**Hand-over after the visit: folding cargo quadcopter**

The customer supplies mountain huts, work sites and rescue teams where no vehicle can reach. They want a folding four-rotor cargo drone, complete with its drives, at a middle price: a working tool, not a showpiece. We expect to sell 200 a year.

What they need:

- It lifts 30 kg on a sling; the shackle has a 12 mm pin.
- It flies on two 14-cell packs that they already own: 51.8 V, 25 Ah, 9 kg, 126 × 280 × 118 mm, with a handle on one end. If one pack drops out, the other must bring the loaded aircraft down.
- It belongs in their 1,750 mm class, measured between diagonal motors.
- It hovers fully loaded for 10 minutes, with a fifth of the charge left.
- Full thrust is at least 1.7 times the loaded weight, for gusts.
- Ready to fly without cargo, it weighs at most 50 kg, so that two people can carry it.
- Folded without tools, it stands in a vehicle bay 1 m wide, 1 m long and 1 m high.
- It touches down loaded at up to 1 m/s on rough ground.
- It works in sun, dust and light rain, and can be seen from all sides at dusk.
- Its satellite receiver takes heading from two antennas, at least 300 mm apart with a clear view of the sky.
- The nose has room for a camera or loudspeaker of 1 kg, with a 95 × 70 mm foot.
- A damaged propeller is changed in the field with one key.
- The crew can cut all power by hand.

Our own shop machines, cuts and bends sheet, welds, prints and assembles. Our usual suppliers cast, forge, extrude, mould plastics and rubber, lay up composites, coat metal, and make circuit boards and motor parts.

The designer's answer:

## What four rotors must hold up

I budget 40 kg ready to fly. The parts add up to nearer 44 kg, so I size for 74 kg with cargo.

- **Loaded hover:** 74 × 9.81 / 4 = 181 N a rotor.
- **Full thrust:** 345 N a rotor.
- **Arm proof load:** 550 N upward at the motor, 1.6 times full thrust.
- **Sling snatch:** 3 g on cargo and packs.
- **Standing loaded:** 181 N a leg.

## Propellers as large as the class allows

Motors 1,752 mm apart diagonally put neighbours 1,200 mm apart at the closest. A 1,016 mm disc leaves 184 mm between tips.

The packs hold 2 × 25 × 51.8 = 2,590 Wh. Ideal hover power is 1.7 kW a rotor; with losses I allow 9.8 kW for the aircraft. Four fifths of the charge then lasts 12.7 minutes.

| Choice | Alternative | Why it loses |
|---|---|---|
| 1,016 mm propellers | 762 mm | Power rises with 1/diameter, to 13.1 kW: 9.5 minutes, short of 10 |
| Arms fold down, pin under the tube | Arms fold up, pin above | Thrust would open the joint, and the latch would carry kilonewtons in flight |
| 7075-T6 arm tube | Carbon-epoxy of the same section | Similar stiffness and about 0.6 kg lighter over four arms, but I prefer stock tube that is sawn, drilled and clamped like the other fittings |
| Two clamp seats, 77 mm apart | One short seat | The arm's moment would bend the thin plates |

## A joint that thrust closes

The fold pin lies 29 mm under the tube axis. Thrust presses the upper part of the joint's faces together: 550 N × 580 mm = 319 N m, over about 59 mm, is 5.4 kN. The 8 mm pin sees 54 MPa in double shear.

On the ground the arm wants to drop. A lever on top holds it: its cross pin passes over dead centre on the tip of a draw screw, which also takes up play. A ball-lock pin keeps the lever shut. The arm folds 90°. Its lamp then hangs about 35 mm above the floor, so leg height and arm length belong together.

The arm tube is 50 × 1.2 mm. At its socket, 550 × 518 / 2,190 mm³ = 130 MPa, against a yield of about 460. The root tube has a 2 mm wall and sees about 103 MPa at its clamp.

With 85 N/mm of tube stiffness and a 3.2 kg pod, the arm rings at 26 Hz, or lower with the root's give. Loaded hover runs at 40 Hz, so the rotors pass through this on spin-up; empty hover, at 40 × √(44/74) = 31 Hz, lies close above it.

## Carrying the arms through a flat frame

Two 3 mm plates stand 70 mm apart. Each clamp turns its arm's moment into opposite pulls in them: 383 N m / 73 mm = 5.2 kN. Four M5 screws bring that into each plate at 87 MPa of bearing. Pockets from beneath thin the plates to 1 mm between fittings.

## Drive with little to spare

Each rotor turns directly on an outrunner motor.

| | Needed | Drive gives |
|---|---|---|
| Loaded hover, 2,380 rpm | 8.8 N m | 9 N m continuous |
| Full thrust, 3,300 rpm | 16.8 N m | 18.4 N m peak |

Torque goes from magnet ring through cap to hub, not through the shaft. Thrust goes through the shaft to the lower of two 6002 bearings: 345 N plus 100 N of spring preload, against a static rating of nearly 3 kN. Neighbouring rotors turn opposite ways, so blades come in two hands. A disc spring drags each blade pivot so that a folded blade stays put.

## Packs, cargo and legs

The packs slide in side by side from the rear, drop behind a sill and are strapped. Cargo hangs from a 14 mm eye on a sliding shoe, which a powered release could replace.

Two keel bars and two cross beams take the load to the struts. At 3 g each beam carries 706 N and sees about 60 MPa where its depth falls to 18 mm.

Struts are 28 × 1 mm, splayed 21°. Standing loaded, 181 × sin 21° × 482 mm / 553 mm³ = 57 MPa. I estimate that the gear sinks 3 mm. A 1 m/s touchdown, with the rotors still bearing the weight, then multiplies the load by 1/√(9.81 × 0.003) = 5.8, to about 330 MPa.

## Materials and processes at 200 a year

| Pieces | Material | Process and what it asks |
|---|---|---|
| Centre plates, battery tray | 6061-T6 | Milled on a router; rounded inside corners |
| Side webs, cross beams, shelf brackets and ribs | 6061-T6 | Laser-cut; screw and pin holes finished afterwards |
| Arm and root tubes, struts, skids | 7075-T6 | Drawn tube, sawn; drilled where screws or leads pass |
| Root clamps, fold parts, blade hubs | 7075-T6 | Milled |
| Motor mounts, propeller top plates, controller housings, antenna clamps, leg and cargo fittings | 6061-T6 | Milled |
| Rotor caps, motor bases, lamp bases, bearing spacers, posts | 6061-T6 | Turned; caps and motor bases then milled |
| Keels, pillars, pack and hood bars | 6061-T6 | Sawn bar, tapped |
| Motor shafts | 420 stainless | Turned, hardened, ground |
| Magnet rings; hinge bushes | S235; phosphor bronze | Turned |
| Blade sleeves, shaft end washers | 303 stainless | Turned |
| Distribution and lamp boards | FR4 | Made as circuit boards |
| Pads and hood seal; pack runners | Foam; PET | Laser-cut |
| Box front and sides | 5052-H32 | Laser-cut; front bent |
| Shelf, battery cover, antenna perches | Phenolic laminate | Routed; light loads only, up to the 1 kg on the shelf |
| Hood | ASA | Thermoformed; draft, one sheet thickness |
| Blades; lamp lenses | PA6-GF30; PC | Injection moulded; draft, even walls |
| Skid sleeves | EPDM | Rubber moulded |

Stators, magnets, bearings, controllers, plugs, avionics and screws are bought.

## Leads across the fold

Each arm's two power leads and signal lead run inside its tubes and through the open middle of the hinge, in a sliding conduit. Folding draws out π/2 × 29, or some 45 mm, which lies as waves in the tubes. One plug per arm meets the distribution board.

Both packs feed that board in parallel. Loaded hover takes 9,800 / 51.8 = 189 A, within one 250 A plug and fuse.

## Building and mending it

1. Fit leg sockets, posts and distribution board to the lower plate, then arm roots and webs.
2. Build each arm with its motor, pin it on and plug it in.
3. Close the frame with the upper plate; add battery box, legs and hood.
4. Fit the balanced propellers whole, then packs, and the power plugs last.

Four M4 screws, reached through windows in the propeller's top plate, release it with one key.

## Check against the brief

| Target | Verdict |
|---|---|
| 30 kg on a 12 mm pin | Eye fits; proof lift to be tested |
| 1,750 mm class | Met: 1,752 mm |
| Their own packs | Size met: 256 mm between guides for 2 × 126, 280.5 long, 119 high; the customer has yet to confirm their plugs, fuses and current rating |
| 10 min loaded hover | To be tested; 12.7 min estimated |
| Thrust 1.7 × weight | To be tested; 4 × 345 / 726 = 1.9 near sea level. Held to 3,300 rpm, the rotors give 1.7 at about 1,100 m and less above, where only a lighter cargo keeps the ratio; how high 30 kg must go is still to be asked of the customer |
| One pack brings it down | To be tested; 189 A against 250 A. Full thrust would draw 4 × 140 = 560 A, so a thrust limit for one pack, not in the model yet, has to be worked out |
| At most 50 kg | To be tested on the scales; about 44 kg estimated |
| 1 m bay, no tools | Met: about 854 wide over the skid fittings, 850 long, 833 mm high |
| 1 m/s touchdown | Not shown on rough ground: struts near 330 of 460 MPa if four legs share it, but √2 × 330 = 467 if two must stop the whole mass. Thicker strut walls or softer feet are needed before a drop test |
| Sun, dust, light rain | To be tested; leads have grommets, but the battery box is vented |
| Seen at dusk | To be tested; a domed lamp ends each arm |
| Antennas 300 mm apart | Spacing met, 335 mm; the view past the propellers to be tested |
| Nose load | Size met, 108 × 82 mm between the shelf's ribs; 1 kg to be tested |
| Propeller, one key | Met only with other screws: one key releases it, but the model's plain screws also need fresh thread locker, and without it a propeller could work loose, so its four screws need a dry locking patch and each spare four new ones |
| Power cut by hand | Missed while the rotors turn: both plugs are open in the cover's notch, but low between the propellers, so the radio link must stop the drives first; there is no main switch. The model below still lacks a cut for both packs that the crew can work by hand from outside the propellers, without that link; before release, a switch that breaks the packs' full current, the way to reach it and a guard against opening it in flight have to be worked out |
| Middle price | Not costed; parts and assembly must be priced at 200 a year |

The weakest point in flight is hover torque, 2% under the continuous rating: any added mass costs hot-day endurance. Before release the windings' temperature must be measured in a loaded hover on a hot day, and a longer stator fitted if they overheat. Next come the arm's resonance on spin-up and near empty hover, to be measured in a tethered run without cargo, and the blades' flutter margin, estimated at 4,100 rpm against 3,300. A fluttering blade can break off, so the controllers are set to hold the rotors to 3,300 rpm, the speed of full thrust. Before release the blade's true limit must be found by spinning it behind a guard, and the setting lowered if that limit isn't safely above it. Below 3,120 rpm thrust would fall short of 1.7 times the weight even at sea level, so the blade would have to be stiffened instead. Fatigue of its nylon neck, at 43 MPa in full thrust, isn't shown and has to be worked out too.

design.py (build123d, millimetres) builds the pieces and their assembly, and ends with product, the parts list, where each made piece names the folder of its shop programs. Its other words: bodies: what moves as one, the first standing still; joins: how the copies of a body hold; joints: a tree, each at 0 in the pose drawn; flexible: thin and springy; stops: copies that meet at the end of a range; cables: drawn only; order: each copy with the way it comes from, and how far; show: about six seconds of the product at work; carries: the load of its use; yearly: how many are made in a year; spec: the ratings, loads, sizes and flows of such a product; drives: what moves each axis; tools: tool points with their payload; balances: it walks, flies, swims or balances. Part 1 of 4:

FILE: design.py
"""Folding cargo quadcopter: 30 kg of cargo, two 14-cell packs, 1750 mm between diagonal motors."""

import functools
import itertools
import math

from build123d import *


# Threads: pitch and clearance hole of each size.
PITCH = {2.5: 0.45, 3: 0.5, 4: 0.7, 5: 0.8, 6: 1.0}
CLEAR = {2.5: 2.9, 3: 3.4, 4: 4.5, 5: 5.5, 6: 6.6}
LEAD_IN = 0.5
SIDES = (1, -1)
CORNERS = ((1, 1), (-1, 1), (-1, -1), (1, -1))

# Layout. The nose is toward -y. Along an arm, x runs outward; the tube's x starts at the fold.
ARM_NAMES = ("rear right", "rear left", "front left", "front right")
ARM_ANGLES = (45, 135, 225, 315)
ARM_HANDS = (1, -1, 1, -1)  # 1 turns anticlockwise from above; neighbours are mirrored to cancel their torque
ARM_OFFSET, ARM_Z, DIHEDRAL = 38, 717, 5
FOLD_X, MOTOR_X, ARM_END = 280, 580, 636
TUBE_D, TUBE_WALL, TUBE_SEAT = 50, 2, 50.1
ARM_WALL = 1.2  # outboard of the fold; the root tube has the full wall
PROP_ANGLE = 66

# Centre frame
PLATE_T, CLAMP_H, CLAMP_W, CLAMP_T, CLAMP_GAP = 3, 35, 74, 12, 0.5
CLAMP_XS, CLAMP_BOLT_Y, CLAMP_SEAT_Z, CLAMP_SCREW_Y, CLAMP_THREAD = (120, 197), 31, 20, 20, 11
CLAMP_START, CLAMP_END, CLAMP_RAIL, RAIL_RELIEF = CLAMP_XS[0] - CLAMP_T / 2, CLAMP_XS[1] + CLAMP_T / 2, 3, 3
DOWEL_D, DOWEL_L, CLOCK_HOLE, KEY_HOLE = 4, 14, 4.1, 6.6  # the dowel sets an arm's roll; a hexagon key reaches the clamp's screws through the plates
ROOT_LEAD_Z, ARM_LEADS = -10, ((5.5, 6), (4, 0), (5.5, -6))  # diameter and y of the plus, signal and minus leads
FLOOR_Z, DECK_Z = ARM_Z - CLAMP_H, ARM_Z + CLAMP_H + PLATE_T  # upper faces of the two plates
BELLY_Z = FLOOR_Z - PLATE_T
LOWER_INSET, UPPER_INSET, HATCH = 3, 15, (116, 184)
# Both plates are pocketed from beneath, and keep their full thickness at every fitting. A quarter's pockets, as spans in x and in y
POCKET_FLOOR, POCKET_R = 1, 5.5
LOWER_POCKETS = [(((2, 28), (31, 56)), ((2, 64), (67, 130))), (((59, 84), (87, 111)), ((2, 33), (47, 88))), (((114, 140),), ((2, 28),))]
UPPER_POCKETS = [(((2, 26), (29, 52)), ((97, 162),)), (((63, 86), (89, 111)), ((2, 43), (46, 88))), (((114, 144),), ((2, 29), (43, 88)))]
CLAMP_POCKET, CLAMP_POCKET_PITCH = (59, 30), 33  # two in the upper plate, between the seats of each root clamp
ROOT_START = 108
POST_D, SHORT_POST_L, POST_THREAD = 9, 33, 10
SPACER_SPOTS = [(i * x, j * y) for x, y in ((118, 36), (32, 170)) for i, j in CORNERS]
WEB_L, WEB_T, WEB_X, WEB_Y, TAB_W, TAB_X = 160, 2, 150, 186, 20, 50
BAR_L, BAR_W, BAR_H, BAR_BOLT_X = 132, 16, 9, 30
PDB_W, PDB_L, PDB_T, PDB_CORNER, PDB_LIFT, PDB_HOLE = 144, 212, 2, 44, 10, 3.2
PDB_SPOTS = [(i * 62, j * 40) for i, j in CORNERS]
PDB_Z = FLOOR_Z + PDB_LIFT + PDB_T
ARM_SOCKET_X, POLE_PITCH, POLE_X, POLE_HOLE, ARM_PLUG, PLUG_L = 30, 14, 43, 5, (26, 12), 20
PACK_SOCKET_X, PACK_SOCKET_Y, PACK_SOCKET_BOLT, PACK_PLUG, PACK_POLE_PITCH = 28, 144, 21.5, (34, 16), 16
PACK_LEAD_XS, PACK_LEAD_Y, PACK_LEAD_HOLE = {-1: (-21, -7), 1: (7, 21)}, 92, 6  # plus and minus of the left and the right pack
BUTTON_SPOT, BUTTON_HOLE, CABLE_WAY, CABLE_WAY_D = (0, 172), 8.2, (132, 55), 12
FC_SIZE, FC_PAD_T, RADIO_SIZE, RECEIVER_SIZE, POWER_SIZE = (50, 72, 17), 3, (80, 62, 26), (60, 56, 16), (40, 58, 15)
RADIO_Y, RECEIVER_Y, POWER_X = 128, -128, 84

# Hood. A ring is (half width, half length, corner cut, half of the side recess, half of the end recess).
RIM_Z, BELT_Z, CANOPY_H, HOOD_WALL, SHELL_TRIM = 675, 748, 45, 2, 0.5  # each shell ends SHELL_TRIM short of the crease
SEAL_T, SEAL_FREE = 2, 3  # the foam between the shells is squeezed by a third
CANOPY_Z = BELT_Z + SEAL_T - 2 * SHELL_TRIM
ROOF_Z = CANOPY_Z + CANOPY_H
BELT_RING, ROOF_RING = (183, 222, 44, 69, 94), (137, 188, 36, 64, 88)
RECESS, SKIRT_DRAFT, FLANGE_W, NOTCH_D = 12, 3, 10, 54
GROOVE_XS, GROOVE_Y, GROOVE_L, GROOVE_W, GROOVE_H = (-72, 0, 72), 100, 120, 24, 4
CANOPY_SPOTS = [(i * GROOVE_XS[-1], j * GROOVE_Y) for i, j in CORNERS]
SKIRT_SCREW_XS, SKIRT_SCREW_Z = (-58, 0, 58), FLOOR_Z + BAR_H / 2
BAR_Y = BELT_RING[1] - RECESS - HOOD_WALL + round((BELT_Z - FLOOR_Z - BAR_H) * math.tan(math.radians(SKIRT_DRAFT)) - 0.2, 1) - BAR_W / 2

# Fold. Thrust shuts its stop face and puts 5.4 kN on the pin at the proof load
RING_R, WAY_D, WAY_CHAMFER, SPIGOT_D = 27.5, 38, 1.5, TUBE_D - 2 * TUBE_WALL - 0.3
PIVOT_Z, KNUCKLE_R, KNUCKLE_W, FORK_W, KNUCKLE_PLAY = -29, 7.5, 20, 39.8, 0.1
HINGE_PIN_D, BUSH_D, BUSH_L = 8, 10, 9.8
FORK_FLANGE, SPIGOT_L, ROOT_SCREW_X = 17, 74, 240  # the spigot reaches through the clamp's outer seat
FOLD_STOP_Z, GUSSET_FLAT = -42, 14  # the folded arm lies with its gusset flat on the fork's lug
SOCKET_L, SOCKET_FLOOR, GUSSET_END, SOCKET_LUG_X, SOCKET_SCREW_XS, SOCKET_CROSS_X = 62, 12, 26, 38, (44, 56), 45
LUG_W, SLIT_W, PINCH_Z, SOCKET_SLIT_X = 16, 2.5, -31.8, 28
RIB_W, RIB_TOP, LATCH_Z, LATCH_PIVOT_X, LOCK_X, LATCH_PIN_D = 10, 39.5, 35, -5, 55, 5
LATCH_W, LATCH_R, LATCH_TOP, LATCH_END, LATCH_HEEL, LATCH_WINDOW = 19.8, 7, 44, 72, 9.3, (22, 46)
DRAW_LUG, DRAW_TIP, DRAW_Z, DRAW_L, DRAW = 12, 14, 34, 12, 0.02  # the draw screw is set DRAW tight, which takes up all play, and set again as it wears
HOOK_X = DRAW_TIP + LATCH_PIN_D / 2 - DRAW
PIN_PRESS, PIN_RUN, PIN_LOOSE = LATCH_PIN_D - 0.02, LATCH_PIN_D + 0.02, LATCH_PIN_D + 0.1
LOCK_PIN_PULL = 30
FOLD_RANGE, LATCH_RANGE = 90, 77

# Pod.
MOUNT_START, MOUNT_RING_X, MOUNT_TOP, MOUNT_W, MOUNT_FOOT, MOUNT_FILLET = 507, 528, 47, 46, 17, 8.5
MOUNT_FLANGE, MOUNT_FLANGE_T, MOTOR_BOLT, MOUNT_SPOT_D = 78, 7, 33, 8
MOUNT_LUG_END, MOUNT_SCREW_XS, MOUNT_GAP_X, MOUNT_GAP_W, MOUNT_GAP_Z, LAMP_CROSS_X = 614, (536, 558, 584, 606), 571, 8, -10, 626
ESC_X, ESC_L, ESC_W, ESC_FLOOR, ESC_TOP, ESC_WALL = 426, 120, 48, 27.5, 60, 2.5
ESC_EAR_XS, ESC_EAR_L, ESC_EAR_Y, ESC_EAR_T, ESC_BOLT_Y = (402, 459), 18, 35, 7, 31
ESC_LID_SPOTS = [(ESC_X + i * 55.5, j * 19.5) for i, j in CORNERS]
LID_T, LID_REGISTER, CROWN_H, FIN_H, FIN_T, FIN_W, FIN_PITCH, FIN_X = 3, 1.5, 5, 9, 3, 8, (7.4, 12.4), 405
BAND_T, BAND_EAR_T, BAND_GAP = 2, 6, 1
LEAD_X, LEAD_D = 400, 28  # the arm's plug passes through this hole
PHASE_Z, PHASE_YS, BULLET_D, BULLET_STEM, BULLET_HOLE = 51, (-9, 0, 9), 7, (6, 16), 6.1
LAMP_D, LAMP_FLANGE, LAMP_BOSS_D, LAMP_BOSS_H, LAMP_SPIGOT, LENS_H, LENS_WALL = 62, 5, 41.4, 5, 18, 12.5, 2
LENS_SCREWS = [(26 * math.cos(math.radians(a)), 26 * math.sin(math.radians(a))) for a in (60, 180, 300)]
LAMP_SPIGOT_D = TUBE_D - 2 * ARM_WALL - 0.5  # slides into the tube's raw bore
LED_BOARD_D, LED_BOARD_T, LED_SCREW_X, LED_SCREW_HOLE, LAMP_SEAL_Z = 38, 1.6, 14, 2.7, 7.5

# Motor, from the underside of its base
MOTOR_D, CAN_T, CAN_Z, CAN_H, CAP_RIM_Z, CAP_TOP, CAP_ROOM_Z = 133, 2, 15, 31, 53, 57, 51
BASE_D, BASE_FOOT_D, BASE_RIM_Z = 128, 102, 13.5
STATOR_D, STATOR_BORE, STATOR_Z, STATOR_H, SLOTS, POLES, MAGNET_T = 122, 84, 21, 19, 36, 40, 3
SHAFT_D, BEARING_D, BEARING_W, BEARING_ZS, INNER_RING_D = 15, 32, 9, (2, 33), 20.4
BASE_TOP = BEARING_ZS[1] + BEARING_W
JOURNAL_D, BEARING_SEAT_D, CAP_BORE = SHAFT_D + 0.008, BEARING_D - 0.012, SHAFT_D - 0.03  # k5 and N7 for the 6002 bearings; the cap is pressed on, and clamped by the end screw
BEARING_SLIP_D, PRELOAD_GAP = BEARING_D + 0.02, 2  # the upper outer ring floats in H7, on a wave spring
SHAFT_HEAD_D, SHAFT_HEAD_H, OUTPUT_D, END_WASHER_T = 22, 3, 10, 3
VENTS, VENT_W, CAP_BOSS_R = 20, 12, 26

# Propeller.
BLADE_X, HUB_L, HUB_W, HUB_T, YOKE_T, YOKE_WINDOW = 39, 104, 30, 8, 5, (18, 20)
HUB_SPOTS = [(i * 18, j * 6) for i, j in CORNERS]
EYE_D, EYE_H, EYE_HOLE, SLEEVE_D, PIVOT_HOLE, THRUST_D, THRUST_T = 30, 11, 10.1, 10, 6.2, 26, 1
DISC_D, DISC_BORE, DISC_T, DISC_GAP = 20, 10.2, 0.5, 0.8  # DIN 2093 C 20: 1.15 high when free, 230 N in its gap, which drags a blade with 1 N m
BLADE_Z = CAP_TOP + HUB_T + THRUST_T + EYE_H / 2
YOKE_Z = BLADE_Z + EYE_H / 2 + THRUST_T + DISC_GAP
# From the pivot: x, leading y, trailing y, leading z, trailing z, thickness, thickness at the edges, camber.
BLADE_ROWS = [(0, 12, -12, 0, 0, 10.6, 10, 0), (18, 12, -12, 0, 0, 10.6, 10, 0), (40, 14, -18, 3, -4, 9.2, 4.6, 0.5),
              (68, 16, -37, 5, -13, 5.8, 2.2, 2), (98, 18, -57, 6, -22, 5.5, 1.2, 3), (128, 19, -63, 6, -24, 5.5, 1, 3.5),
              (160, 19, -60.5, 6, -21.4, 5.5, 1, 3.5), (195, 19, -56, 6, -17.4, 5.5, 1, 3.3), (235, 19, -51, 6, -13, 5.4, 0.9, 3),
              (270, 18.5, -46.5, 6, -10, 5.3, 0.9, 2.8), (310, 18, -41, 6, -7, 5.1, 0.9, 2.5), (350, 17.5, -36, 6, -4.4, 4.8, 0.9, 2.3),
              (390, 17, -31, 6, -2, 4.4, 0.9, 2), (430, 16, -25.5, 6, -0.3, 3.8, 0.9, 1.5), (469, 15, -20, 6, 1, 3, 0.9, 1)]
BLADE_FULLNESS = ((0, 0), (0.1, 0.85), (0.3, 1), (0.55, 0.9), (0.8, 0.24), (1, 0))  # along the chord: stiff in torsion and light at the back, against flutter
BLADE_RANGE, TIP_RAKE, ROOT_SKIN, CORE_W, CORE_DRAFT, CORED_HOLE = (-110, 110), 23, 3, 1.8, 1, 9.4
EYE_CORES = ((53, 98), (116, 168))  # from and to which angle, on each side
NECK_CORES = (((11, 8.4), (38, 9), (72, 9.5)), ((8.5, 2.8), (38, 3), (76, 2.8)), ((8.5, -2.8), (38, -3.4), (76, -3.8)), ((11, -8.4), (38, -10.2), (70, -11)))

# Landing gear. Along a strut, z runs upward from the belly and x outward.
LEG_X, LEG_Y, SPLAY, STRUT_D, STRUT_WALL, STRUT_SEAT = 146, 123, 21, 28, 1, 28.1
STRUT_TOP, STRUT_L, LEG_BLOCK_H, LEG_SOCKET_H, LEG_RING_R = 10, 676, 24, 48, 18
LEG_BOLTS = [(i * 12, j * 18) for i, j in CORNERS]
LEG_PINCH, SAW_SLIT = (23.5, -37), 1.5
COLLAR_DROP, COLLAR_H, COLLAR_R, COLLAR_EAR_T, COLLAR_PIN, COLLAR_PINCH_X, COLLAR_PINCH_ZS = 209, 24, 17, 6, (-28, 5), 21.5, (-7, 7)
TEE_H, TEE_LUG_X, TEE_LUG_T, TEE_PINCH, TEE_BOLT_Z, TEE_FLAT, TEE_SPOT_D = 46, 28, 16, (23.5, 9), 33, 16.3, 9
SKID_L, FOOT_D, FOOT_L, FLUTES = 660, 46, 110, 8
LEG_L = (BELLY_Z - FOOT_D / 2) / math.cos(math.radians(SPLAY))
SKID_X = LEG_X + LEG_L * math.sin(math.radians(SPLAY))

# Battery box
BOX_W, BOX_FRONT, BOX_REAR, BOX_Z, BOX_T, BOX_EAR_Z = 288, -178, 164, 501, 1.5, 489
TRAY_Z, TRAY_REAR = 508, 157
TRAY_VENT, TRAY_VENT_XS, TRAY_VENT_YS = (44, 50), (-79, 0, 79), (-146, -81, -27, 27, 81)  # between the runners, clear of keels and beams
PILLAR_W, PILLAR_YS, PILLAR_SIDE_ZS, PILLAR_END_ZS = 10, (-163, 152), (548, 590), (530, 655)
PILLAR_X = BOX_W / 2 - BOX_T - PILLAR_W / 2
BEAM_T, BEAM_H, BEAM_BELLY, BEAM_TAPER, EAR_HOLE_Y, EAR_HOLE_Z = 8, 18, 28, (70, 120), 13, 496
KEEL_W, KEEL_H, KEEL_SCREW_Y, KEEL_SINK_D = 10, 14, 85, 6.9
BEAM_Y = LEG_Y - COLLAR_EAR_T / 2 - BEAM_T / 2
CARGO_PATTERN, CARGO_SIZE, CARGO_RAILS, CARGO_EAR_T = (100, 50), (110, 59, 20), 90, 6  # the slide-in release mount: 4 x M5 on 100 x 50
SHOE_L, SHOE_T, SHOE_LUG, SHOE_EYE_D, SHOE_EYE_Z, SHOE_PEG = 53, 5, (60, 10, 13), 14, 21, (-20, -16)  # the lug's foot, thickness and radius
PACK_SIZE, PACK_X, PACK_Y, STRAP_Y, STRAP_W, STRAP_T = (126, 280, 118), 64, -16.5, 95, 25, 1.5
PACK_STOP, PACK_RUNNER, RUNNER_XS, PACK_TILT = (240, 80, 20), (20, 270, 2), (38, 112), 2.7
PACK_BAR, PACK_BAR_SCREW, SILL_Y, GUIDE_SPOT, KEEPER_Y = (160, 10, 14), 40, 129, (133, -60), -140
PACK_HANDLE, PACK_HANDLE_Z, PACK_HOOD, PACK_HOOD_Z = (96, 30, 10), 16, (32, 16, 14), 52
COVER_NOTCH, COVER_VENT_ZS, RETAINER_T = (140, 74), (540, 566), 0.5
STRAP_X = PACK_X + PACK_SIZE[0] / 2 + STRAP_T / 2
SHELF_X, SHELF_PIVOT, SHELF_Z, SHELF_RIB_T, SHELF_TIP, SHELF_SCREW_YS = 57, (-193, 642), 629, 6, -302, (-224, -256)
SHELF_BRACKET_T, SHELF_BRACKET_H, SHELF_BOLT_ZS, SHELF_PIVOT_D, NYLON_T, SHELF_RANGE = 8, 20, (-6, 6), 4.1, 0.8, 90
SHELF_BRACKET_X = SHELF_X + SHELF_RIB_T / 2 + NYLON_T + SHELF_BRACKET_T / 2
SHELF_LOCK_Y, SHELF_WINDOW, SHELF_BAR = -207, (42, 28), 8

# Antennas, on the two front root tubes.
STALK_X, ANTENNA_X, ANTENNA_D, ANTENNA_H, PERCH_T = 255, 237, 24, 48, 2
SADDLE_T, SADDLE_H, SADDLE_EAR, SADDLE_EAR_T, SADDLE_BOLT_Y = 10, 33, 47, 5, 42
LINK_ANTENNA, COAX_D = (13, 50), 1.8  # the radio's antenna hangs under the rear of the box

UP, DOWN = (0, 0, 1), (0, 0, -1)
STANDING = (Align.CENTER, Align.CENTER, Align.MIN)
HANGING = (Align.CENTER, Align.CENTER, Align.MAX)
ROOTS = [Pos(0, math.copysign(ARM_OFFSET, 180 - a), ARM_Z) * Rot(0, 0, a) for a in ARM_ANGLES]
RAISED = Rot(0, -DIHEDRAL, 0)
ARMS = [root * Pos(FOLD_X, 0, 0) * RAISED for root in ROOTS]
LEGS = [Pos(i * LEG_X, j * LEG_Y, BELLY_Z) * Rot(0, 0, 90 - 90 * i) * Rot(0, -SPLAY, 0) for i, j in CORNERS]
WEBS = [Rot(0, 0, 90 * k) * Pos(0, (WEB_Y, WEB_X)[k % 2], 0) for k in range(4)]


def point(frame, *xyz):
    return tuple((frame * Pos(*xyz)).position)


def heading(frame, *xyz):
    return tuple(Vector(point(frame, *xyz)) - frame.position)


def seat(at, normal):
    """A place on a face, with z out of it: for a hole, and for the screw that goes in it."""
    return Plane(origin=at, z_dir=normal).location


def drill(places, d, depth):
    with Locations(*places):
        Cylinder(d / 2, depth, align=HANGING, mode=Mode.SUBTRACT)


def tap(places, d, depth):
    """A blind thread, with three pitches of core hole under it."""
    drill(places, d, depth)
    drill(places, d - PITCH[d], depth + 3 * PITCH[d])


def lead_in(places, d, width=LEAD_IN):
    with Locations(*places):
        Cone(d / 2 - LEAD_IN, d / 2 + width, width + LEAD_IN, align=HANGING, mode=Mode.SUBTRACT)


def bore(places, d, depth, mouth=LEAD_IN):
    """A seat with a lead-in at its mouth."""
    drill(places, d, depth)
    lead_in(places, d, mouth)


def block(x, y, z, mode=Mode.ADD):
    """A box between two x, two y and two z."""
    with Locations((sum(x) / 2, sum(y) / 2, sum(z) / 2)):
        Box(abs(x[1] - x[0]), abs(y[1] - y[0]), abs(z[1] - z[0]), mode=mode)


def across(width):
    return -width / 2, width / 2


def corners_near(sketch, *points):
    return [min(sketch.vertices(), key=lambda v: math.dist((v.X, v.Y), p)) for p in points]


def turned(profile):
    """A body of revolution about z, from its (radius, z) corners."""
    with BuildPart() as part:
        with BuildSketch(Plane.XZ):
            Polygon(*profile, align=None)
        revolve(axis=Axis.Z)
    return part.part


def ring_profile(outer, inner, height, edge=0.3):
    a, b = outer / 2, inner / 2
    return [(b + edge, 0), (a - edge, 0), (a, edge), (a, height - edge), (a - edge, height), (b + edge, height), (b, height - edge), (b, edge)]


def ring(outer, inner, height):
    return turned([(inner / 2, 0), (outer / 2, 0), (outer / 2, height), (inner / 2, height)])


# ---------------------------------------------------------------- hood

def hood_corners(half_w, half_l, cut, side, end):
    quarter = [(half_w - RECESS, side - RECESS), (half_w, side), (half_w, half_l - cut),
               (half_w - cut, half_l), (end, half_l), (end - RECESS, half_l - RECESS)]
    half = quarter + [(-x, y) for x, y in quarter[::-1]]
    return half + [(-x, -y) for x, y in half]


def hood_outline(inset=0.0, rise=0.0, wall=0.0):
    """The hood's facets cut at `rise` above the crease, moved in by `inset`, and by `wall` square to each facet."""
    low, high, lines = hood_corners(*BELT_RING), hood_corners(*ROOF_RING), []
    for k, (a, b) in enumerate(zip(low, low[1:] + low[:1])):
        normal = Vector(b[1] - a[1], a[0] - b[0]).normalized()
        slope = normal.dot(Vector(high[k]) - Vector(a)) / CANOPY_H
        lines.append((normal.X, normal.Y, normal.dot(Vector(a)) + slope * rise - inset - wall * math.hypot(1, slope)))
    return [((c * e - b * f) / (a * e - b * d), (a * f - c * d) / (a * e - b * d)) for (a, b, c), (d, e, f) in zip(lines[-1:] + lines, lines)]


def hood_section(z, radius, **outline):
    with BuildSketch(Plane.XY.offset(z)) as section:
        Polygon(*hood_outline(**outline), align=None)
        if radius:
            fillet(section.vertices(), radius)
    return section.sketch


def canopy_body(wall=0.0, start=SHELL_TRIM):
    """The canopy as a solid, `wall` inside its skin; z = 0 at the crease."""
    top, flank = CANOPY_H - wall, 45
    wider = 2 * wall * math.tan(math.radians(flank / 2))
    with BuildPart() as body:
        loft([hood_section(z, 0, rise=z, wall=wall) for z in (start, top)], ruled=True)
        with BuildSketch(Plane.XY.offset(top)):
            with Locations(*[(x, j * GROOVE_Y) for x in GROOVE_XS for j in SIDES]):
                SlotOverall(GROOVE_L + wider, GROOVE_W + wider, rotation=90)
        extrude(amount=-GROOVE_H, taper=flank, mode=Mode.SUBTRACT)
    return body.part


def make_canopy():
    with BuildPart() as canopy:
        add(canopy_body())
        fillet(canopy.faces().sort_by(Axis.Z)[-1].outer_wire().edges(), HOOD_WALL)
        block(across(2 * BELT_RING[0] - 3), across(2 * BELT_RING[1] - 2), (0, CANOPY_H), Mode.INTERSECT)
        add(canopy_body(HOOD_WALL, start=0), mode=Mode.SUBTRACT)
        drill([Pos(x, y, CANOPY_H) for x, y in CANOPY_SPOTS], CLEAR[4], 10)
    return canopy.part


def surround_body(wall=0.0, start=RIM_Z - BELT_Z):
    flare = math.tan(math.radians(SKIRT_DRAFT))
    with BuildPart() as body:
        loft([hood_section(z, 4 - wall, inset=wall + z * flare) for z in (start, -SHELL_TRIM - wall)], ruled=True)
    return body.part


def skirt_seats():
    z = SKIRT_SCREW_Z - BELT_Z
    y = BELT_RING[1] - RECESS - z * math.tan(math.radians(SKIRT_DRAFT))
    return [seat((x, j * (y + 0.45), z), (0, j, 0)) for j in SIDES for x in SKIRT_SCREW_XS]


def make_surround():
    with BuildPart() as surround:
        add(surround_body())
        fillet(surround.edges().group_by(Axis.Z)[-1], HOOD_WALL + 0.8)
        add(surround_body(HOOD_WALL, start=RIM_Z - BELT_Z - 1), mode=Mode.SUBTRACT)
        extrude(hood_section(0, 9, inset=FLANGE_W), amount=-5, mode=Mode.SUBTRACT)
        for root in ROOTS:
            with BuildSketch(Plane(Pos(0, 0, -BELT_Z) * root * Plane.YZ.offset(ANTENNA_X).location)):
                with Locations((0, -NOTCH_D / 2)):
                    SlotCenterToCenter(NOTCH_D, NOTCH_D, rotation=90)
            extrude(amount=-20, mode=Mode.SUBTRACT)
        drill([place * Pos(0, 0, 1) for place in skirt_seats()], CLEAR[3], 5)
    return surround.part


def make_hood_seal():
    with BuildPart() as seal:
        extrude(hood_section(0, 2, inset=1.5), amount=SEAL_FREE)
        extrude(hood_section(0, 9, inset=FLANGE_W - 1), amount=SEAL_FREE, mode=Mode.SUBTRACT)
    return seal.part


# ---------------------------------------------------------------- centre frame

CLAMP_SPOTS = [point(root, x, j * CLAMP_SCREW_Y, 0)[:2] for root in ROOTS for x in CLAMP_XS for j in SIDES]
LEG_SPOTS = [(i * LEG_X + x, j * LEG_Y + y) for i, j in CORNERS for x, y in LEG_BOLTS]
PILLAR_SPOTS = [(i * x, y) for x, y in zip((PILLAR_X - BOX_T, PILLAR_X), PILLAR_YS) for i in SIDES]
BAR_SPOTS = [(i * BAR_BOLT_X, j * BAR_Y) for i, j in CORNERS]
PACK_SOCKET_SPOTS = [(i * PACK_SOCKET_X + j * PACK_SOCKET_BOLT, PACK_SOCKET_Y) for i, j in CORNERS]
KEEPER_SPOTS = [(i * PACK_BAR_SCREW, KEEPER_Y) for i in SIDES]


def key_spots(side):
    """Over (1) or under (-1) the screws of the root clamps."""
    return [point(root, x, side * CLAMP_BOLT_Y, 0)[:2] for root in ROOTS for x in CLAMP_XS]


def plate_blank(inset, pockets):
    """What both centre plates share: outline, pockets, slots for the webs' tabs, holes for clamps and posts."""
    with BuildPart() as plate:
        extrude(hood_section(0, 6, inset=inset), amount=PLATE_T)
        with BuildSketch():
            for columns, rows in pockets:
                for (x0, x1), (y0, y1) in itertools.product(columns, rows):
                    with Locations(*[(i * (x0 + x1) / 2, j * (y0 + y1) / 2) for i, j in CORNERS]):
                        RectangleRounded(x1 - x0, y1 - y0, POCKET_R)
        extrude(amount=PLATE_T - POCKET_FLOOR, mode=Mode.SUBTRACT)
        with BuildSketch():
            with Locations(*[web * Pos(i * TAB_X, 0) for web in WEBS for i in SIDES]):
                SlotOverall(TAB_W + WEB_T + 0.4, WEB_T + 0.2)
        extrude(amount=PLATE_T, mode=Mode.SUBTRACT)
        drill([Pos(x, y, PLATE_T) for x, y in CLAMP_SPOTS], CLEAR[5], PLATE_T)
        drill([Pos(x, y, PLATE_T) for x, y in SPACER_SPOTS], CLEAR[4], PLATE_T)
    return plate.part


def make_lower_plate():
    with BuildPart() as plate:
        add(plate_blank(LOWER_INSET, LOWER_POCKETS))
        with BuildSketch():
            with Locations(*[(i * PACK_SOCKET_X, PACK_SOCKET_Y) for i in SIDES]):
                RectangleRounded(PACK_PLUG[0] + 0.6, PACK_PLUG[1] + 0.6, 3.2)
        extrude(amount=PLATE_T, mode=Mode.SUBTRACT)
        drill([Pos(x, y, PLATE_T) for x, y in LEG_SPOTS + PILLAR_SPOTS + KEEPER_SPOTS], CLEAR[4], PLATE_T)
        drill([Pos(x, y, PLATE_T) for x, y in BAR_SPOTS + PDB_SPOTS + PACK_SOCKET_SPOTS], CLEAR[3], PLATE_T)
        drill([Pos(x, y, PLATE_T) for x, y in key_spots(-1)], KEY_HOLE, PLATE_T)
        drill([Pos(*BUTTON_SPOT, PLATE_T)], BUTTON_HOLE, PLATE_T)
        drill([Pos(*CABLE_WAY, PLATE_T)], CABLE_WAY_D, PLATE_T)
    return plate.part


def make_upper_plate():
    with BuildPart() as plate:
        add(plate_blank(UPPER_INSET, UPPER_POCKETS))
        with BuildSketch():
            with Locations(*[root * Pos(sum(CLAMP_XS) / 2, j * CLAMP_POCKET_PITCH / 2, -ARM_Z) for root in ROOTS for j in SIDES]):
                RectangleRounded(*CLAMP_POCKET, POCKET_R)
        extrude(amount=PLATE_T - POCKET_FLOOR, mode=Mode.SUBTRACT)
        with BuildSketch():
            RectangleRounded(*HATCH, 20)
        extrude(amount=PLATE_T, mode=Mode.SUBTRACT)
        drill([Pos(x, y, PLATE_T) for x, y in CANOPY_SPOTS], CLEAR[4], PLATE_T)
        drill([Pos(x, y, PLATE_T) for x, y in key_spots(1)], KEY_HOLE, PLATE_T)
    return plate.part


def make_side_web():
    with BuildPart() as web:
        with BuildSketch():
            Rectangle(WEB_L, 2 * CLAMP_H)
            with GridLocations(2 * TAB_X, 0, 2, 1):
                Rectangle(TAB_W, 2 * (CLAMP_H + PLATE_T) - 0.4)
            with Locations(*[(i * TAB_X + k * (TAB_W / 2 + 1.6), j * CLAMP_H) for i, j in CORNERS for k in SIDES]):
                Circle(1.6, mode=Mode.SUBTRACT)
            with GridLocations(TAB_X, 0, 3, 1):
                RectangleRounded(34, 40, 10, mode=Mode.SUBTRACT)
        extrude(amount=WEB_T)
    return web.part


def post_profile(length):
    r = POST_D / 2
    return [(0, 0), (r - 0.4, 0), (r, 0.4), (r, length - 0.4), (r - 0.4, length), (0, length)]


def post(length):
    with BuildPart() as part:
        add(turned(post_profile(length)))
        tap([seat((0, 0, 0), DOWN), seat((0, 0, length), UP)], 4, POST_THREAD)
    return part.part


def make_spacer_post():
    return post(2 * CLAMP_H)


def make_short_post():
    return post(SHORT_POST_L)


def make_root_clamp():
    """Half of a split clamp along x: two seats for the tube, tied by rails, so that the arm's moment reaches the plates as shear.

    At each seat one screw passes through it, and its mate's screw goes into it."""
    length = CLAMP_END - CLAMP_START
    with BuildPart() as clamp:
        with BuildSketch(Plane.XY.offset(CLAMP_GAP)):
            with Locations((CLAMP_START + length / 2, 0)):
                Rectangle(length, CLAMP_W)
                RectangleRounded(length - 2 * CLAMP_T, CLAMP_W - 2 * CLAMP_RAIL, 6.5, mode=Mode.SUBTRACT)
        extrude(amount=CLAMP_H - CLAMP_GAP)
        block((CLAMP_START + CLAMP_T, CLAMP_END - CLAMP_T), across(CLAMP_W), (CLAMP_H - RAIL_RELIEF, CLAMP_H), Mode.SUBTRACT)
        drill([seat((CLAMP_END, 0, 0), (1, 0, 0))], TUBE_D, length)
        for x in CLAMP_XS:
            drill([Pos(x, CLAMP_BOLT_Y, CLAMP_H)], CLEAR[5], CLAMP_H)
            drill([Pos(x, CLAMP_BOLT_Y, CLAMP_H)], 9, CLAMP_H - CLAMP_SEAT_Z)
            tap([seat((x, -CLAMP_BOLT_Y, CLAMP_GAP), DOWN)] + [Pos(x, j * CLAMP_SCREW_Y, CLAMP_H) for j in SIDES], 5, CLAMP_THREAD)
        drill([Pos(CLAMP_XS[0], 0, CLAMP_H)], DOWEL_D - 0.02, DOWEL_L)
    return clamp.part


def make_skirt_bar():
    with BuildPart() as bar:
        Box(BAR_L, BAR_W, BAR_H, align=STANDING)
        drill([Pos(i * BAR_BOLT_X, 0, BAR_H) for i in SIDES], 3, BAR_H)
        drill([seat((x, BAR_W / 2, BAR_H / 2), (0, 1, 0)) for x in SKIRT_SCREW_XS], 3, BAR_W)
    return bar.part


POLE_SPOTS = [point(root, POLE_X, j * POLE_PITCH / 2, 0)[:2] for root in ROOTS for j in SIDES]


def pdb_outline():
    x, y = PDB_W / 2, PDB_L / 2
    half = [(x, PDB_CORNER - y), (x, y - PDB_CORNER), (x - PDB_CORNER, y), (PDB_CORNER - x, y)]
    return half + [(-a, -b) for a, b in half]


def make_distribution_board():
    with BuildPart() as board:
        with BuildSketch():
            Polygon(*pdb_outline(), align=None)
        extrude(amount=PDB_T)
        drill([Pos(x, y, PDB_T) for x, y in PDB_SPOTS], PDB_HOLE, PDB_T)
        drill([Pos(x, y, PDB_T) for x, y in POLE_SPOTS], POLE_HOLE, PDB_T)
        drill([Pos(x, PACK_LEAD_Y, PDB_T) for i in SIDES for x in PACK_LEAD_XS[i]], PACK_LEAD_HOLE, PDB_T)
    return board.part


# ---------------------------------------------------------------- arm and fold

def tube(start, end, d, wall):
    with BuildPart() as part:
        with BuildSketch(Plane.YZ.offset(start)):
            Circle(d / 2)
            Circle(d / 2 - wall, mode=Mode.SUBTRACT)
        extrude(amount=end - start)
    return part.part


def flanks(x, y, z=0):
    """Seats on both sides of an arm."""
    return [seat((x, j * y, z), (0, j, 0)) for j in SIDES]


def make_root_tube():
    with BuildPart() as root:
        add(tube(ROOT_START, FOLD_X - FORK_FLANGE, TUBE_D, TUBE_WALL))
        drill([seat((x, 0, -TUBE_D / 2), DOWN) for x in (CLAMP_XS[0], ROOT_SCREW_X)], CLOCK_HOLE, 5)
    return root.part


def make_arm_tube():
    with BuildPart() as arm:
        add(tube(SOCKET_FLOOR, ARM_END, TUBE_D, ARM_WALL))
        drill(flanks(SOCKET_CROSS_X, TUBE_D / 2), CLEAR[2.5], 5)
        drill(flanks(LAMP_CROSS_X, TUBE_D / 2), CLEAR[3], 5)
        drill([Pos(LEAD_X, 0, TUBE_D / 2)], LEAD_D, 10)
    return arm.part


def ring_section(*lands):
    """The clamp ring across an arm, with a flat land on top (1) or beneath (-1) for lugs to stand on."""
    land, corner = RING_R * math.tan(math.pi / 8), RING_R * math.sqrt(0.5)
    with BuildSketch() as section:
        Circle(RING_R)
        for k in lands:
            Polygon(*[(k * y, k * z) for y, z in ((corner, corner), (land, RING_R), (-land, RING_R), (-corner, corner))], align=None)
    return section.sketch


KNUCKLE_BOTTOM, KNUCKLE_ROOM, FORK_GAP = PIVOT_Z - KNUCKLE_R, KNUCKLE_R + KNUCKLE_PLAY, KNUCKLE_W + 4 * KNUCKLE_PLAY


def make_hinge_fork():
    """The fixed half of the fold. Its face is square to the raised arm; its spigot lies level in the root tube."""
    level = RAISED.inverse()
    back = level * seat((-FORK_FLANGE, 0, 0), (-1, 0, 0))
    tail = level * seat((-FORK_FLANGE - SPIGOT_L, 0, 0), (-1, 0, 0))
    spigot = SPIGOT_D / 2
    with BuildPart() as fork:
        with BuildSketch(Plane.YZ):
            add(ring_section(1))
            with Locations((0, KNUCKLE_BOTTOM / 2)):
                Rectangle(FORK_W, -KNUCKLE_BOTTOM)
            fillet([v for v in vertices() if abs(abs(v.X) - FORK_W / 2) < 0.01 and v.Y > KNUCKLE_BOTTOM + 1 and v.Y < 0], 6.5)
            with Locations((0, RIB_TOP / 2)):
                Rectangle(RIB_W, RIB_TOP)
        extrude(amount=-FORK_FLANGE - 5)
        block((-FORK_FLANGE - 5, -KNUCKLE_ROOM), across(FORK_W), (FOLD_STOP_Z, KNUCKLE_BOTTOM))
        split(bisect_by=Plane(back), keep=Keep.BOTTOM)
        with Locations(seat((0, 0, PIVOT_Z), (0, 1, 0))):
            Cylinder(KNUCKLE_R, FORK_W)
        with BuildSketch(Plane.YZ):  # the gap for the socket's knuckle, relieved in its corners
            with Locations((0, PIVOT_Z)):
                Rectangle(FORK_GAP, 2 * KNUCKLE_ROOM)
            with Locations(*[(j * (FORK_GAP / 2 - 1.8), PIVOT_Z + KNUCKLE_ROOM - 1.8) for j in SIDES]):
                Circle(2.6)
        extrude(amount=KNUCKLE_ROOM, both=True, mode=Mode.SUBTRACT)
        with Locations(back):
            add(turned([(0, 0), (spigot, 0), (spigot, SPIGOT_L - LEAD_IN), (spigot - LEAD_IN, SPIGOT_L), (0, SPIGOT_L)]))
        bore([tail], WAY_D, SPIGOT_L + FORK_FLANGE + 3)
        lead_in([seat((0, 0, 0), (1, 0, 0))], WAY_D, WAY_CHAMFER)
        drill(flanks(0, FORK_W / 2, PIVOT_Z)[:1], HINGE_PIN_D + 0.02, FORK_W)
        drill(flanks(LATCH_PIVOT_X, RIB_W / 2, LATCH_Z)[:1], PIN_RUN, RIB_W)
        drill([level * seat((ROOT_SCREW_X - FOLD_X, 0, -TUBE_D / 2), DOWN)], 4, 8)
    return fork.part


def pinch_holes(places, d, width):
    """Clear through the near lug, tapped through the far one."""
    drill(places, d, width)
    drill(places, CLEAR[d], width / 2)


def make_arm_socket():
    """The moving half of the fold: a slit socket for the tube, with the middle knuckle and the latch's two lugs."""
    with BuildPart() as socket:
        extrude(Plane.YZ * ring_section(1, -1), amount=SOCKET_L)
        with BuildSketch(Plane.YZ):  # room for the fork's knuckles
            with Locations(*[(j * (KNUCKLE_W / 2 + 15), PIVOT_Z + KNUCKLE_ROOM + 2.6 - 15) for j in SIDES]):
                RectangleRounded(30, 30, 2.6)
        extrude(amount=KNUCKLE_ROOM, mode=Mode.SUBTRACT)
        with BuildSketch(Plane.XZ):
            Polygon((0, PIVOT_Z + KNUCKLE_ROOM), (0, KNUCKLE_BOTTOM), (GUSSET_FLAT, KNUCKLE_BOTTOM), (GUSSET_END, -RING_R), (GUSSET_END, PIVOT_Z + KNUCKLE_ROOM), align=None)
            with Locations((0, PIVOT_Z)):
                Circle(KNUCKLE_R)
        extrude(amount=KNUCKLE_W / 2, both=True)
        block((SOCKET_LUG_X, SOCKET_L), across(LUG_W), (KNUCKLE_BOTTOM, 0))
        for span in ((0, DRAW_LUG), (LATCH_WINDOW[1] + 1, SOCKET_L)):
            block(span, across(RIB_W), (0, RIB_TOP))
        bore([seat((SOCKET_L, 0, 0), (1, 0, 0))], TUBE_SEAT, SOCKET_L - SOCKET_FLOOR)
        bore([seat((0, 0, 0), (-1, 0, 0))], WAY_D, SOCKET_FLOOR, WAY_CHAMFER)
        with BuildSketch(Plane.XY.offset(KNUCKLE_BOTTOM)):
            with Locations((SOCKET_L, 0)):
                SlotOverall(2 * (SOCKET_L - SOCKET_SLIT_X), SLIT_W)
        extrude(amount=14, mode=Mode.SUBTRACT)
        pinch_holes([flanks(x, LUG_W / 2, PINCH_Z)[0] for x in SOCKET_SCREW_XS], 4, LUG_W)
        drill(flanks(0, KNUCKLE_W / 2, PIVOT_Z)[:1], BUSH_D, KNUCKLE_W)
        drill([seat((0, 0, DRAW_Z), (-1, 0, 0))], 6, DRAW_LUG)
        drill(flanks(LOCK_X, RIB_W / 2, LATCH_Z)[:1], PIN_LOOSE, RIB_W)
        drill(flanks(SOCKET_CROSS_X, RING_R), 2.5, 4)
    return socket.part


BUSH_PROFILE = ring_profile(BUSH_D + 0.04, HINGE_PIN_D + 0.05, BUSH_L, 0.2)


def make_hinge_bush():
    return turned(BUSH_PROFILE)


def make_latch():
    """A channel whose cross pin rides over the edge of the draw screw's tip and falls past dead centre; its heel meets the fork when it is open."""
    low, high, nose = LATCH_Z - LATCH_R, LATCH_Z + LATCH_R, SOCKET_L + 1
    with BuildPart() as latch:
        with BuildSketch(Plane.XZ) as side:
            with BuildLine():
                rear = (LATCH_PIVOT_X - LATCH_R * math.cos(math.radians(30)), LATCH_Z - LATCH_R / 2)
                Polyline((LATCH_PIVOT_X, low), (nose, low), (nose + 3, low - 2), (LATCH_END - 2, low - 2), (LATCH_END, high - 3),
                         (LATCH_END - 3, high), (LATCH_WINDOW[0], LATCH_TOP), (LATCH_PIVOT_X, LATCH_TOP), (LATCH_PIVOT_X - LATCH_HEEL, high), rear)
                RadiusArc(rear, (LATCH_PIVOT_X, low), -LATCH_R)
            make_face()
            fillet(corners_near(side, (nose, low)), 5.5)
            with Locations((sum(LATCH_WINDOW) / 2, LATCH_Z - 1)):
                SlotOverall(LATCH_WINDOW[1] - LATCH_WINDOW[0], 6, mode=Mode.SUBTRACT)
        extrude(amount=LATCH_W / 2, both=True)
        with BuildSketch(Plane.XY.offset(RIB_TOP)):
            with Locations((0, 0)):
                RectangleRounded(2 * (nose + 2), RIB_W + 0.3, 3.2)
        extrude(amount=-20, mode=Mode.SUBTRACT)
        with BuildSketch(Plane.XY.offset(LATCH_TOP)):
            with Locations((-10, 0)):
                RectangleRounded(32, RIB_W + 0.3, 3.2)
        extrude(amount=-LATCH_R, mode=Mode.SUBTRACT)
        for x, d in ((LATCH_PIVOT_X, PIN_RUN), (HOOK_X, PIN_PRESS), (LOCK_X, PIN_LOOSE)):
            drill(flanks(x, LATCH_W / 2, LATCH_Z)[:1], d, LATCH_W)
    return latch.part


# ---------------------------------------------------------------- pod

MOTOR_SEATS = [seat((MOTOR_X + i * MOTOR_BOLT, j * MOTOR_BOLT, MOUNT_TOP - MOUNT_FLANGE_T), DOWN) for i, j in CORNERS]


def mount_section(flange):
    shoulder = math.sqrt(RING_R ** 2 - MOUNT_W ** 2 / 4)
    with BuildSketch() as section:
        add(ring_section(-1))
        with Locations((0, MOUNT_TOP / 2)):
            Rectangle(MOUNT_W, MOUNT_TOP)
        inner = [(j * MOUNT_W / 2, shoulder) for j in SIDES]
        if flange:
            with Locations((0, MOUNT_TOP - MOUNT_FLANGE_T / 2)):
                Rectangle(MOUNT_FLANGE, MOUNT_FLANGE_T)
            inner += [(j * MOUNT_W / 2, MOUNT_TOP - MOUNT_FLANGE_T) for j in SIDES]
        fillet(corners_near(section, *inner), MOUNT_FILLET)
    return section.sketch


def make_motor_mount():
    with BuildPart() as mount:
        extrude(Plane.YZ.offset(MOUNT_RING_X) * mount_section(False), amount=ARM_END - MOUNT_RING_X)
        extrude(Plane.YZ.offset(MOTOR_X) * mount_section(True), amount=MOUNT_FLANGE / 2, both=True)
        block((MOUNT_START, MOUNT_RING_X), across(MOUNT_W), (MOUNT_FOOT + 4, MOUNT_TOP))
        block((MOUNT_RING_X, MOUNT_LUG_END), across(LUG_W), (KNUCKLE_BOTTOM, 0))
        bore([seat((ARM_END, 0, 0), (1, 0, 0))], TUBE_SEAT, ARM_END - MOUNT_START)
        with BuildSketch(Plane.XY.offset(MOUNT_TOP)):
            with Locations(((MOUNT_START + ARM_END) / 2, 0)):
                RectangleRounded(ARM_END - MOUNT_START - 6, MOUNT_W - 6, 6.5)
        extrude(amount=RING_R - MOUNT_TOP, mode=Mode.SUBTRACT)
        block((MOUNT_GAP_X - MOUNT_GAP_W / 2, MOUNT_GAP_X + MOUNT_GAP_W / 2), across(MOUNT_FLANGE), (KNUCKLE_BOTTOM, MOUNT_GAP_Z), Mode.SUBTRACT)
        block((MOUNT_START, ARM_END), across(SLIT_W), (KNUCKLE_BOTTOM, 0), Mode.SUBTRACT)
        pinch_holes([flanks(x, LUG_W / 2, PINCH_Z)[0] for x in MOUNT_SCREW_XS], 4, LUG_W)
        drill(flanks(LAMP_CROSS_X, RING_R), CLEAR[3], 4)
        drill(flanks(MOUNT_START + 13, MOUNT_W / 2, RING_R + 2), CLEAR[3], 4)  # drains
        drill(MOTOR_SEATS, CLEAR[4], MOUNT_FLANGE_T)
        drill([place * Pos(0, 0, 8) for place in MOTOR_SEATS], MOUNT_SPOT_D, 8)
    return mount.part


def esc_room(play=0.0):
    with BuildSketch() as room:
        with Locations((ESC_X, 0)):
            Rectangle(ESC_L - 2 * ESC_WALL, ESC_W - 2 * ESC_WALL)
        chamfer(room.vertices(), 9)
        fillet(room.vertices(), 5.5)
        if play:
            offset(amount=-play)
    return room.sketch


ESC_EAR_SEATS = [Pos(x, j * ESC_BOLT_Y, MOUNT_FOOT + ESC_EAR_T) for x in ESC_EAR_XS for j in SIDES]
BULLET_SEATS = [seat((ESC_X + ESC_L / 2, y, PHASE_Z), (1, 0, 0)) for y in PHASE_YS]

def make_controller_tub():
    start, end, tail = ESC_X - ESC_L / 2, ESC_X + ESC_L / 2, MOUNT_START - 1
    with BuildPart() as tub:
        with BuildSketch(Plane.XY.offset(MOUNT_FOOT)) as plan:
            with Locations(((start + tail) / 2, 0)):
                RectangleRounded(tail - start, ESC_W, 2)
        extrude(amount=ESC_TOP - MOUNT_FOOT)
        with BuildSketch(Plane.XY.offset(MOUNT_FOOT)) as ears:
            add(plan.sketch_local)
            with Locations(*[(x, 0) for x in ESC_EAR_XS]):
                RectangleRounded(ESC_EAR_L, 2 * ESC_EAR_Y, 3)
            fillet(corners_near(ears, *[(x + i * ESC_EAR_L / 2, j * ESC_W / 2) for x in ESC_EAR_XS for i, j in CORNERS]), 5.5)
        extrude(amount=ESC_EAR_T)
        block((end, tail), across(ESC_W), (MOUNT_TOP, ESC_TOP), Mode.SUBTRACT)
        extrude(Plane.XY.offset(ESC_FLOOR) * esc_room(), amount=ESC_TOP, mode=Mode.SUBTRACT)
        with BuildSketch(Plane.XY.offset(ESC_FLOOR)):
            with Locations(((end + tail) / 2 - 0.5, 0)):
                RectangleRounded(tail - end - 4, ESC_W - 2 * ESC_WALL, 5.5)
        extrude(amount=ESC_TOP, mode=Mode.SUBTRACT)
        drill([seat((tail, 0, 0), (1, 0, 0))], TUBE_D, tail - start)
        drill([Pos(LEAD_X, 0, ESC_FLOOR)], LEAD_D, 10)
        drill(ESC_EAR_SEATS, CLEAR[3], ESC_EAR_T)
        tap([Pos(x, y, ESC_TOP) for x, y in ESC_LID_SPOTS], 3, 7)
        drill(BULLET_SEATS, BULLET_HOLE, ESC_WALL + 1)
        drill(flanks((end + tail) / 2, ESC_W / 2, ESC_FLOOR + 2), CLEAR[3], ESC_WALL + 1)  # drains of the open tail
    return tub.part


def make_controller_lid():
    """The controller's heat sink: rows of fins inboard, a smooth crown outboard, a register beneath."""
    with BuildPart() as lid:
        with BuildSketch():
            with Locations((ESC_X, 0)):
                RectangleRounded(ESC_L, ESC_W, 2)
        extrude(amount=LID_T)
        extrude(esc_room(0.15), amount=-LID_REGISTER)
        with BuildSketch(Plane.XY.offset(LID_T)):
            with Locations((FIN_X, 0)):
                with GridLocations(*FIN_PITCH, 8, 4):
                    Rectangle(FIN_T, FIN_W)
            with Locations((ESC_X - ESC_L / 2 + 3.5, 0)):
                RectangleRounded(7, 30, 2)
        extrude(amount=FIN_H)
        with BuildSketch(Plane.XY.offset(LID_T)):
            with Locations((ESC_X + 31, 0)):
                RectangleRounded(38, ESC_W - 6, 4)
        extrude(amount=CROWN_H)
        drill([Pos(x, y, LID_T) for x, y in ESC_LID_SPOTS], CLEAR[3], LID_T)
    return lid.part


BAND_START, BAND_END, BAND_TOP = ESC_EAR_XS[0] - ESC_EAR_L / 2, ESC_EAR_XS[1] + ESC_EAR_L / 2, MOUNT_FOOT - BAND_GAP
BAND_NOTCH_Z = BAND_TOP - BAND_EAR_T + 2


def band_section():
    inner, outer = TUBE_D / 2, TUBE_D / 2 + BAND_T
    with BuildSketch() as section:
        with Locations((0, BAND_TOP)):
            SlotCenterToCenter(2 * BAND_TOP, 2 * outer, rotation=90)
            Rectangle(2 * ESC_EAR_Y, 2 * BAND_EAR_T)
            SlotCenterToCenter(2 * BAND_TOP, 2 * inner, rotation=90, mode=Mode.SUBTRACT)
        split(bisect_by=Plane.XZ.offset(-BAND_TOP), keep=Keep.TOP)
    return section.sketch


def make_controller_band():
    with BuildPart() as band:
        extrude(Plane.YZ.offset(BAND_START) * band_section(), amount=BAND_END - BAND_START)
        block((BAND_START + ESC_EAR_L, BAND_END - ESC_EAR_L), across(2 * ESC_EAR_Y), (-2 * RING_R, BAND_NOTCH_Z), Mode.SUBTRACT)
        drill(ESC_EAR_SEATS, 3, ESC_EAR_T + BAND_GAP + BAND_EAR_T)
    return band.part


def lamp_base_profile():
    spigot, rim, boss, top = LAMP_SPIGOT_D / 2, LAMP_D / 2 - 1, LAMP_BOSS_D / 2, LAMP_FLANGE + LAMP_BOSS_H
    return [(18, -LAMP_SPIGOT), (spigot - LEAD_IN, -LAMP_SPIGOT), (spigot, LEAD_IN - LAMP_SPIGOT), (spigot, 0), (rim, 0), (rim, LAMP_FLANGE),
            (boss, LAMP_FLANGE), (boss, LAMP_SEAL_Z - 1), (boss - 1, LAMP_SEAL_Z - 1), (boss - 1, LAMP_SEAL_Z + 1), (boss, LAMP_SEAL_Z + 1),
            (boss, top - LEAD_IN), (boss - LEAD_IN, top), (5, top), (5, 1), (18, 1)]


def make_lamp_base():
    """Plugs the end of the arm; z runs outward along the tube and x points down."""
    with BuildPart() as base:
        add(turned(lamp_base_profile()))
        drill([Pos(x, y, LAMP_FLANGE) for x, y in LENS_SCREWS], 2.5, LAMP_FLANGE)
        drill([Pos(i * LED_SCREW_X, 0, LAMP_FLANGE + LAMP_BOSS_H) for i in SIDES], 2.5, LAMP_FLANGE + LAMP_BOSS_H)
        drill(flanks(0, TUBE_D / 2, LAMP_CROSS_X - ARM_END), 3, 9)
    return base.part


def make_lamp_board():
    with BuildPart() as board:
        Cylinder(LED_BOARD_D / 2, LED_BOARD_T, align=STANDING)
        drill([Pos(i * LED_SCREW_X, 0, LED_BOARD_T) for i in SIDES], LED_SCREW_HOLE, LED_BOARD_T)
    return board.part


def make_lamp_lens():
    """Opal: a domed cup inside a ribbed rim, with a ribbed tab beneath."""
    rim, cup, draft, dome, crown = LAMP_D / 2, LAMP_BOSS_D / 2 + 0.25, 1.5, 13, 4.5
    lean = LENS_H * math.tan(math.radians(draft))
    with BuildPart() as lens:
        with BuildSketch() as plan:
            Circle(rim)
            with Locations((rim, 0)):
                RectangleRounded(22, 27, 5)
        extrude(amount=LENS_H, taper=draft)
        with BuildSketch(Plane.XY.offset(LENS_H)):
            Circle(rim - LENS_WALL + 0.4)
            Circle(cup + LENS_WALL - 0.4, mode=Mode.SUBTRACT)
            with PolarLocations(0, 3, start_angle=30, angular_range=180):
                Rectangle(LAMP_D, 1.4, mode=Mode.SUBTRACT)
            with Locations(*[(rim + 4.6, j * 6.1) for j in SIDES]):
                RectangleRounded(9, 10.8, 3)
        extrude(amount=LENS_WALL - LENS_H, taper=draft, mode=Mode.SUBTRACT)
        with BuildSketch(Plane.XZ):
            with BuildLine():
                Polyline((0, LENS_H + crown), (0, LENS_H), (dome, LENS_H))
                RadiusArc((dome, LENS_H), (0, LENS_H + crown), -(dome ** 2 + crown ** 2) / (2 * crown))
            make_face()
        revolve(axis=Axis.Z)
        with BuildSketch(Plane.XZ):
            roof = LENS_H - LENS_WALL
            with BuildLine():
                Polyline((0, roof + crown), (0, 0), (cup, 0), (cup - lean / 2, roof), (dome - 0.7, roof))
                RadiusArc((dome - 0.7, roof), (0, roof + crown), -((dome - 0.7) ** 2 + crown ** 2) / (2 * crown))
            make_face()
        revolve(axis=Axis.Z, mode=Mode.SUBTRACT)
        drill([Pos(x, y, LENS_WALL) for x, y in LENS_SCREWS], CLEAR[2.5], LENS_WALL)
    return lens.part


# ---------------------------------------------------------------- motor and propeller

def base_profile():
    hub, seat_r, slip_r, lip = STATOR_BORE / 2 - 0.02, BEARING_SEAT_D / 2, BEARING_SLIP_D / 2, BEARING_D / 2 - 2
    lower, upper, top = BEARING_ZS[0] + BEARING_W, BEARING_ZS[1] - PRELOAD_GAP, BASE_TOP
    return [(seat_r + LEAD_IN, 0), (BASE_FOOT_D / 2, 0), (BASE_D / 2, BASE_RIM_Z - 2.5), (BASE_D / 2, BASE_RIM_Z), (hub + 2, BASE_RIM_Z),
            (hub + 2, STATOR_Z), (hub, STATOR_Z), (hub, top - 1), (hub - 1, top), (slip_r + LEAD_IN, top), (slip_r, top - LEAD_IN),
            (slip_r, upper), (lip, upper), (lip, lower), (seat_r, lower), (seat_r, LEAD_IN)]


def make_motor_base():
    """A spoked hub for the stator and both bearings; the phase leads rise through the inboard window of its flange."""
    with BuildPart() as base:
        add(turned(base_profile()))
        with BuildSketch() as windows:
            Circle(STATOR_BORE / 2 - 2.5)
            Circle(BEARING_D / 2 + 3, mode=Mode.SUBTRACT)
            with PolarLocations(0, 2, start_angle=45, angular_range=180):
                Rectangle(STATOR_BORE, 4, mode=Mode.SUBTRACT)
            fillet(windows.vertices().filter_by(lambda v: abs(v.Y) > 0.1), 5.5)
        extrude(amount=BASE_TOP, mode=Mode.SUBTRACT)
        with BuildSketch():
            for a in range(0, 360, 90):
                SlotArc(Edge.make_circle(53, start_angle=a - 27, end_angle=a + 27), 15)
        extrude(amount=BASE_RIM_Z, mode=Mode.SUBTRACT)
        tap([seat((i * MOTOR_BOLT, j * MOTOR_BOLT, 0), DOWN) for i, j in CORNERS], 4, 9)
    return base.part


def cap_profile():
    hole, head, spigot, rim = CAP_BORE / 2, SHAFT_HEAD_D / 2 + 0.2, MOTOR_D / 2 - CAN_T - 0.02, MOTOR_D / 2
    return [(hole, BASE_TOP), (spigot - LEAD_IN, BASE_TOP), (spigot, BASE_TOP + LEAD_IN), (spigot, CAN_Z + CAN_H), (rim, CAN_Z + CAN_H),
            (rim, CAP_RIM_Z - 1), (rim - 1, CAP_RIM_Z), (46, CAP_TOP), (head, CAP_TOP), (head, CAP_TOP - SHAFT_HEAD_H),
            (hole + LEAD_IN, CAP_TOP - SHAFT_HEAD_H), (hole, CAP_TOP - SHAFT_HEAD_H - LEAD_IN)]


CAP_ROOM_R = MOTOR_D / 2 - CAN_T - 2.5
CAP_ROOMS = ((CAP_ROOM_R, INNER_RING_D / 2 - 0.3, BASE_TOP + 2), (CAP_ROOM_R, CAP_BOSS_R, CAP_ROOM_Z), (45, CAP_BOSS_R, CAP_TOP - 2.5))


def make_rotor_cap():
    """Its castellated rim carries the magnet ring and pumps cooling air out."""
    with BuildPart() as cap:
        add(turned(cap_profile()))
        for outer, inner, top in CAP_ROOMS:
            with BuildSketch(Plane.XY.offset(BASE_TOP)):
                Circle(outer)
                Circle(inner, mode=Mode.SUBTRACT)
            extrude(amount=top - BASE_TOP, mode=Mode.SUBTRACT)
        with BuildSketch(Plane.XY.offset(BASE_TOP)):
            with PolarLocations(CAP_ROOM_R + 2, VENTS):
                Rectangle(10, VENT_W)
        extrude(amount=CAP_ROOM_Z - BASE_TOP, mode=Mode.SUBTRACT)
        drill([Pos(x, y, CAP_TOP) for x, y in HUB_SPOTS], 4, CAP_TOP - BASE_TOP)
    return cap.part


CAN_PROFILE = ring_profile(MOTOR_D, MOTOR_D - 2 * CAN_T, CAN_H)
SPACER_PROFILE = ring_profile(19, SHAFT_D + 0.2, BEARING_ZS[1] - BEARING_ZS[0] - BEARING_W, 0.2)
END_WASHER_PROFILE = ring_profile(20, CLEAR[6], END_WASHER_T)
SLEEVE_PROFILE = ring_profile(SLEEVE_D - 0.1, PIVOT_HOLE, EYE_H + 2 * THRUST_T + DISC_GAP, 0.2)
SHAFT_FOOT, SHAFT_THREAD = BEARING_ZS[0] + 0.3, 15


def make_magnet_ring():
    return turned(CAN_PROFILE)


def make_bearing_spacer():
    return turned(SPACER_PROFILE)


def make_end_washer():
    return turned(END_WASHER_PROFILE)


def make_blade_sleeve():
    return turned(SLEEVE_PROFILE)


def shaft_profile():
    r, head, out, tip = JOURNAL_D / 2, SHAFT_HEAD_D / 2, OUTPUT_D / 2 - 0.02, CAP_TOP + HUB_T - 1
    return [(0, SHAFT_FOOT), (r - LEAD_IN, SHAFT_FOOT), (r, SHAFT_FOOT + LEAD_IN), (r, CAP_TOP - SHAFT_HEAD_H), (head, CAP_TOP - SHAFT_HEAD_H),
            (head, CAP_TOP - 0.3), (out, CAP_TOP - 0.3), (out, tip - LEAD_IN), (out - LEAD_IN, tip), (0, tip)]


def make_motor_shaft():
    with BuildPart() as shaft:
        add(turned(shaft_profile()))
        tap([seat((0, 0, SHAFT_FOOT), DOWN)], 6, SHAFT_THREAD)
    return shaft.part
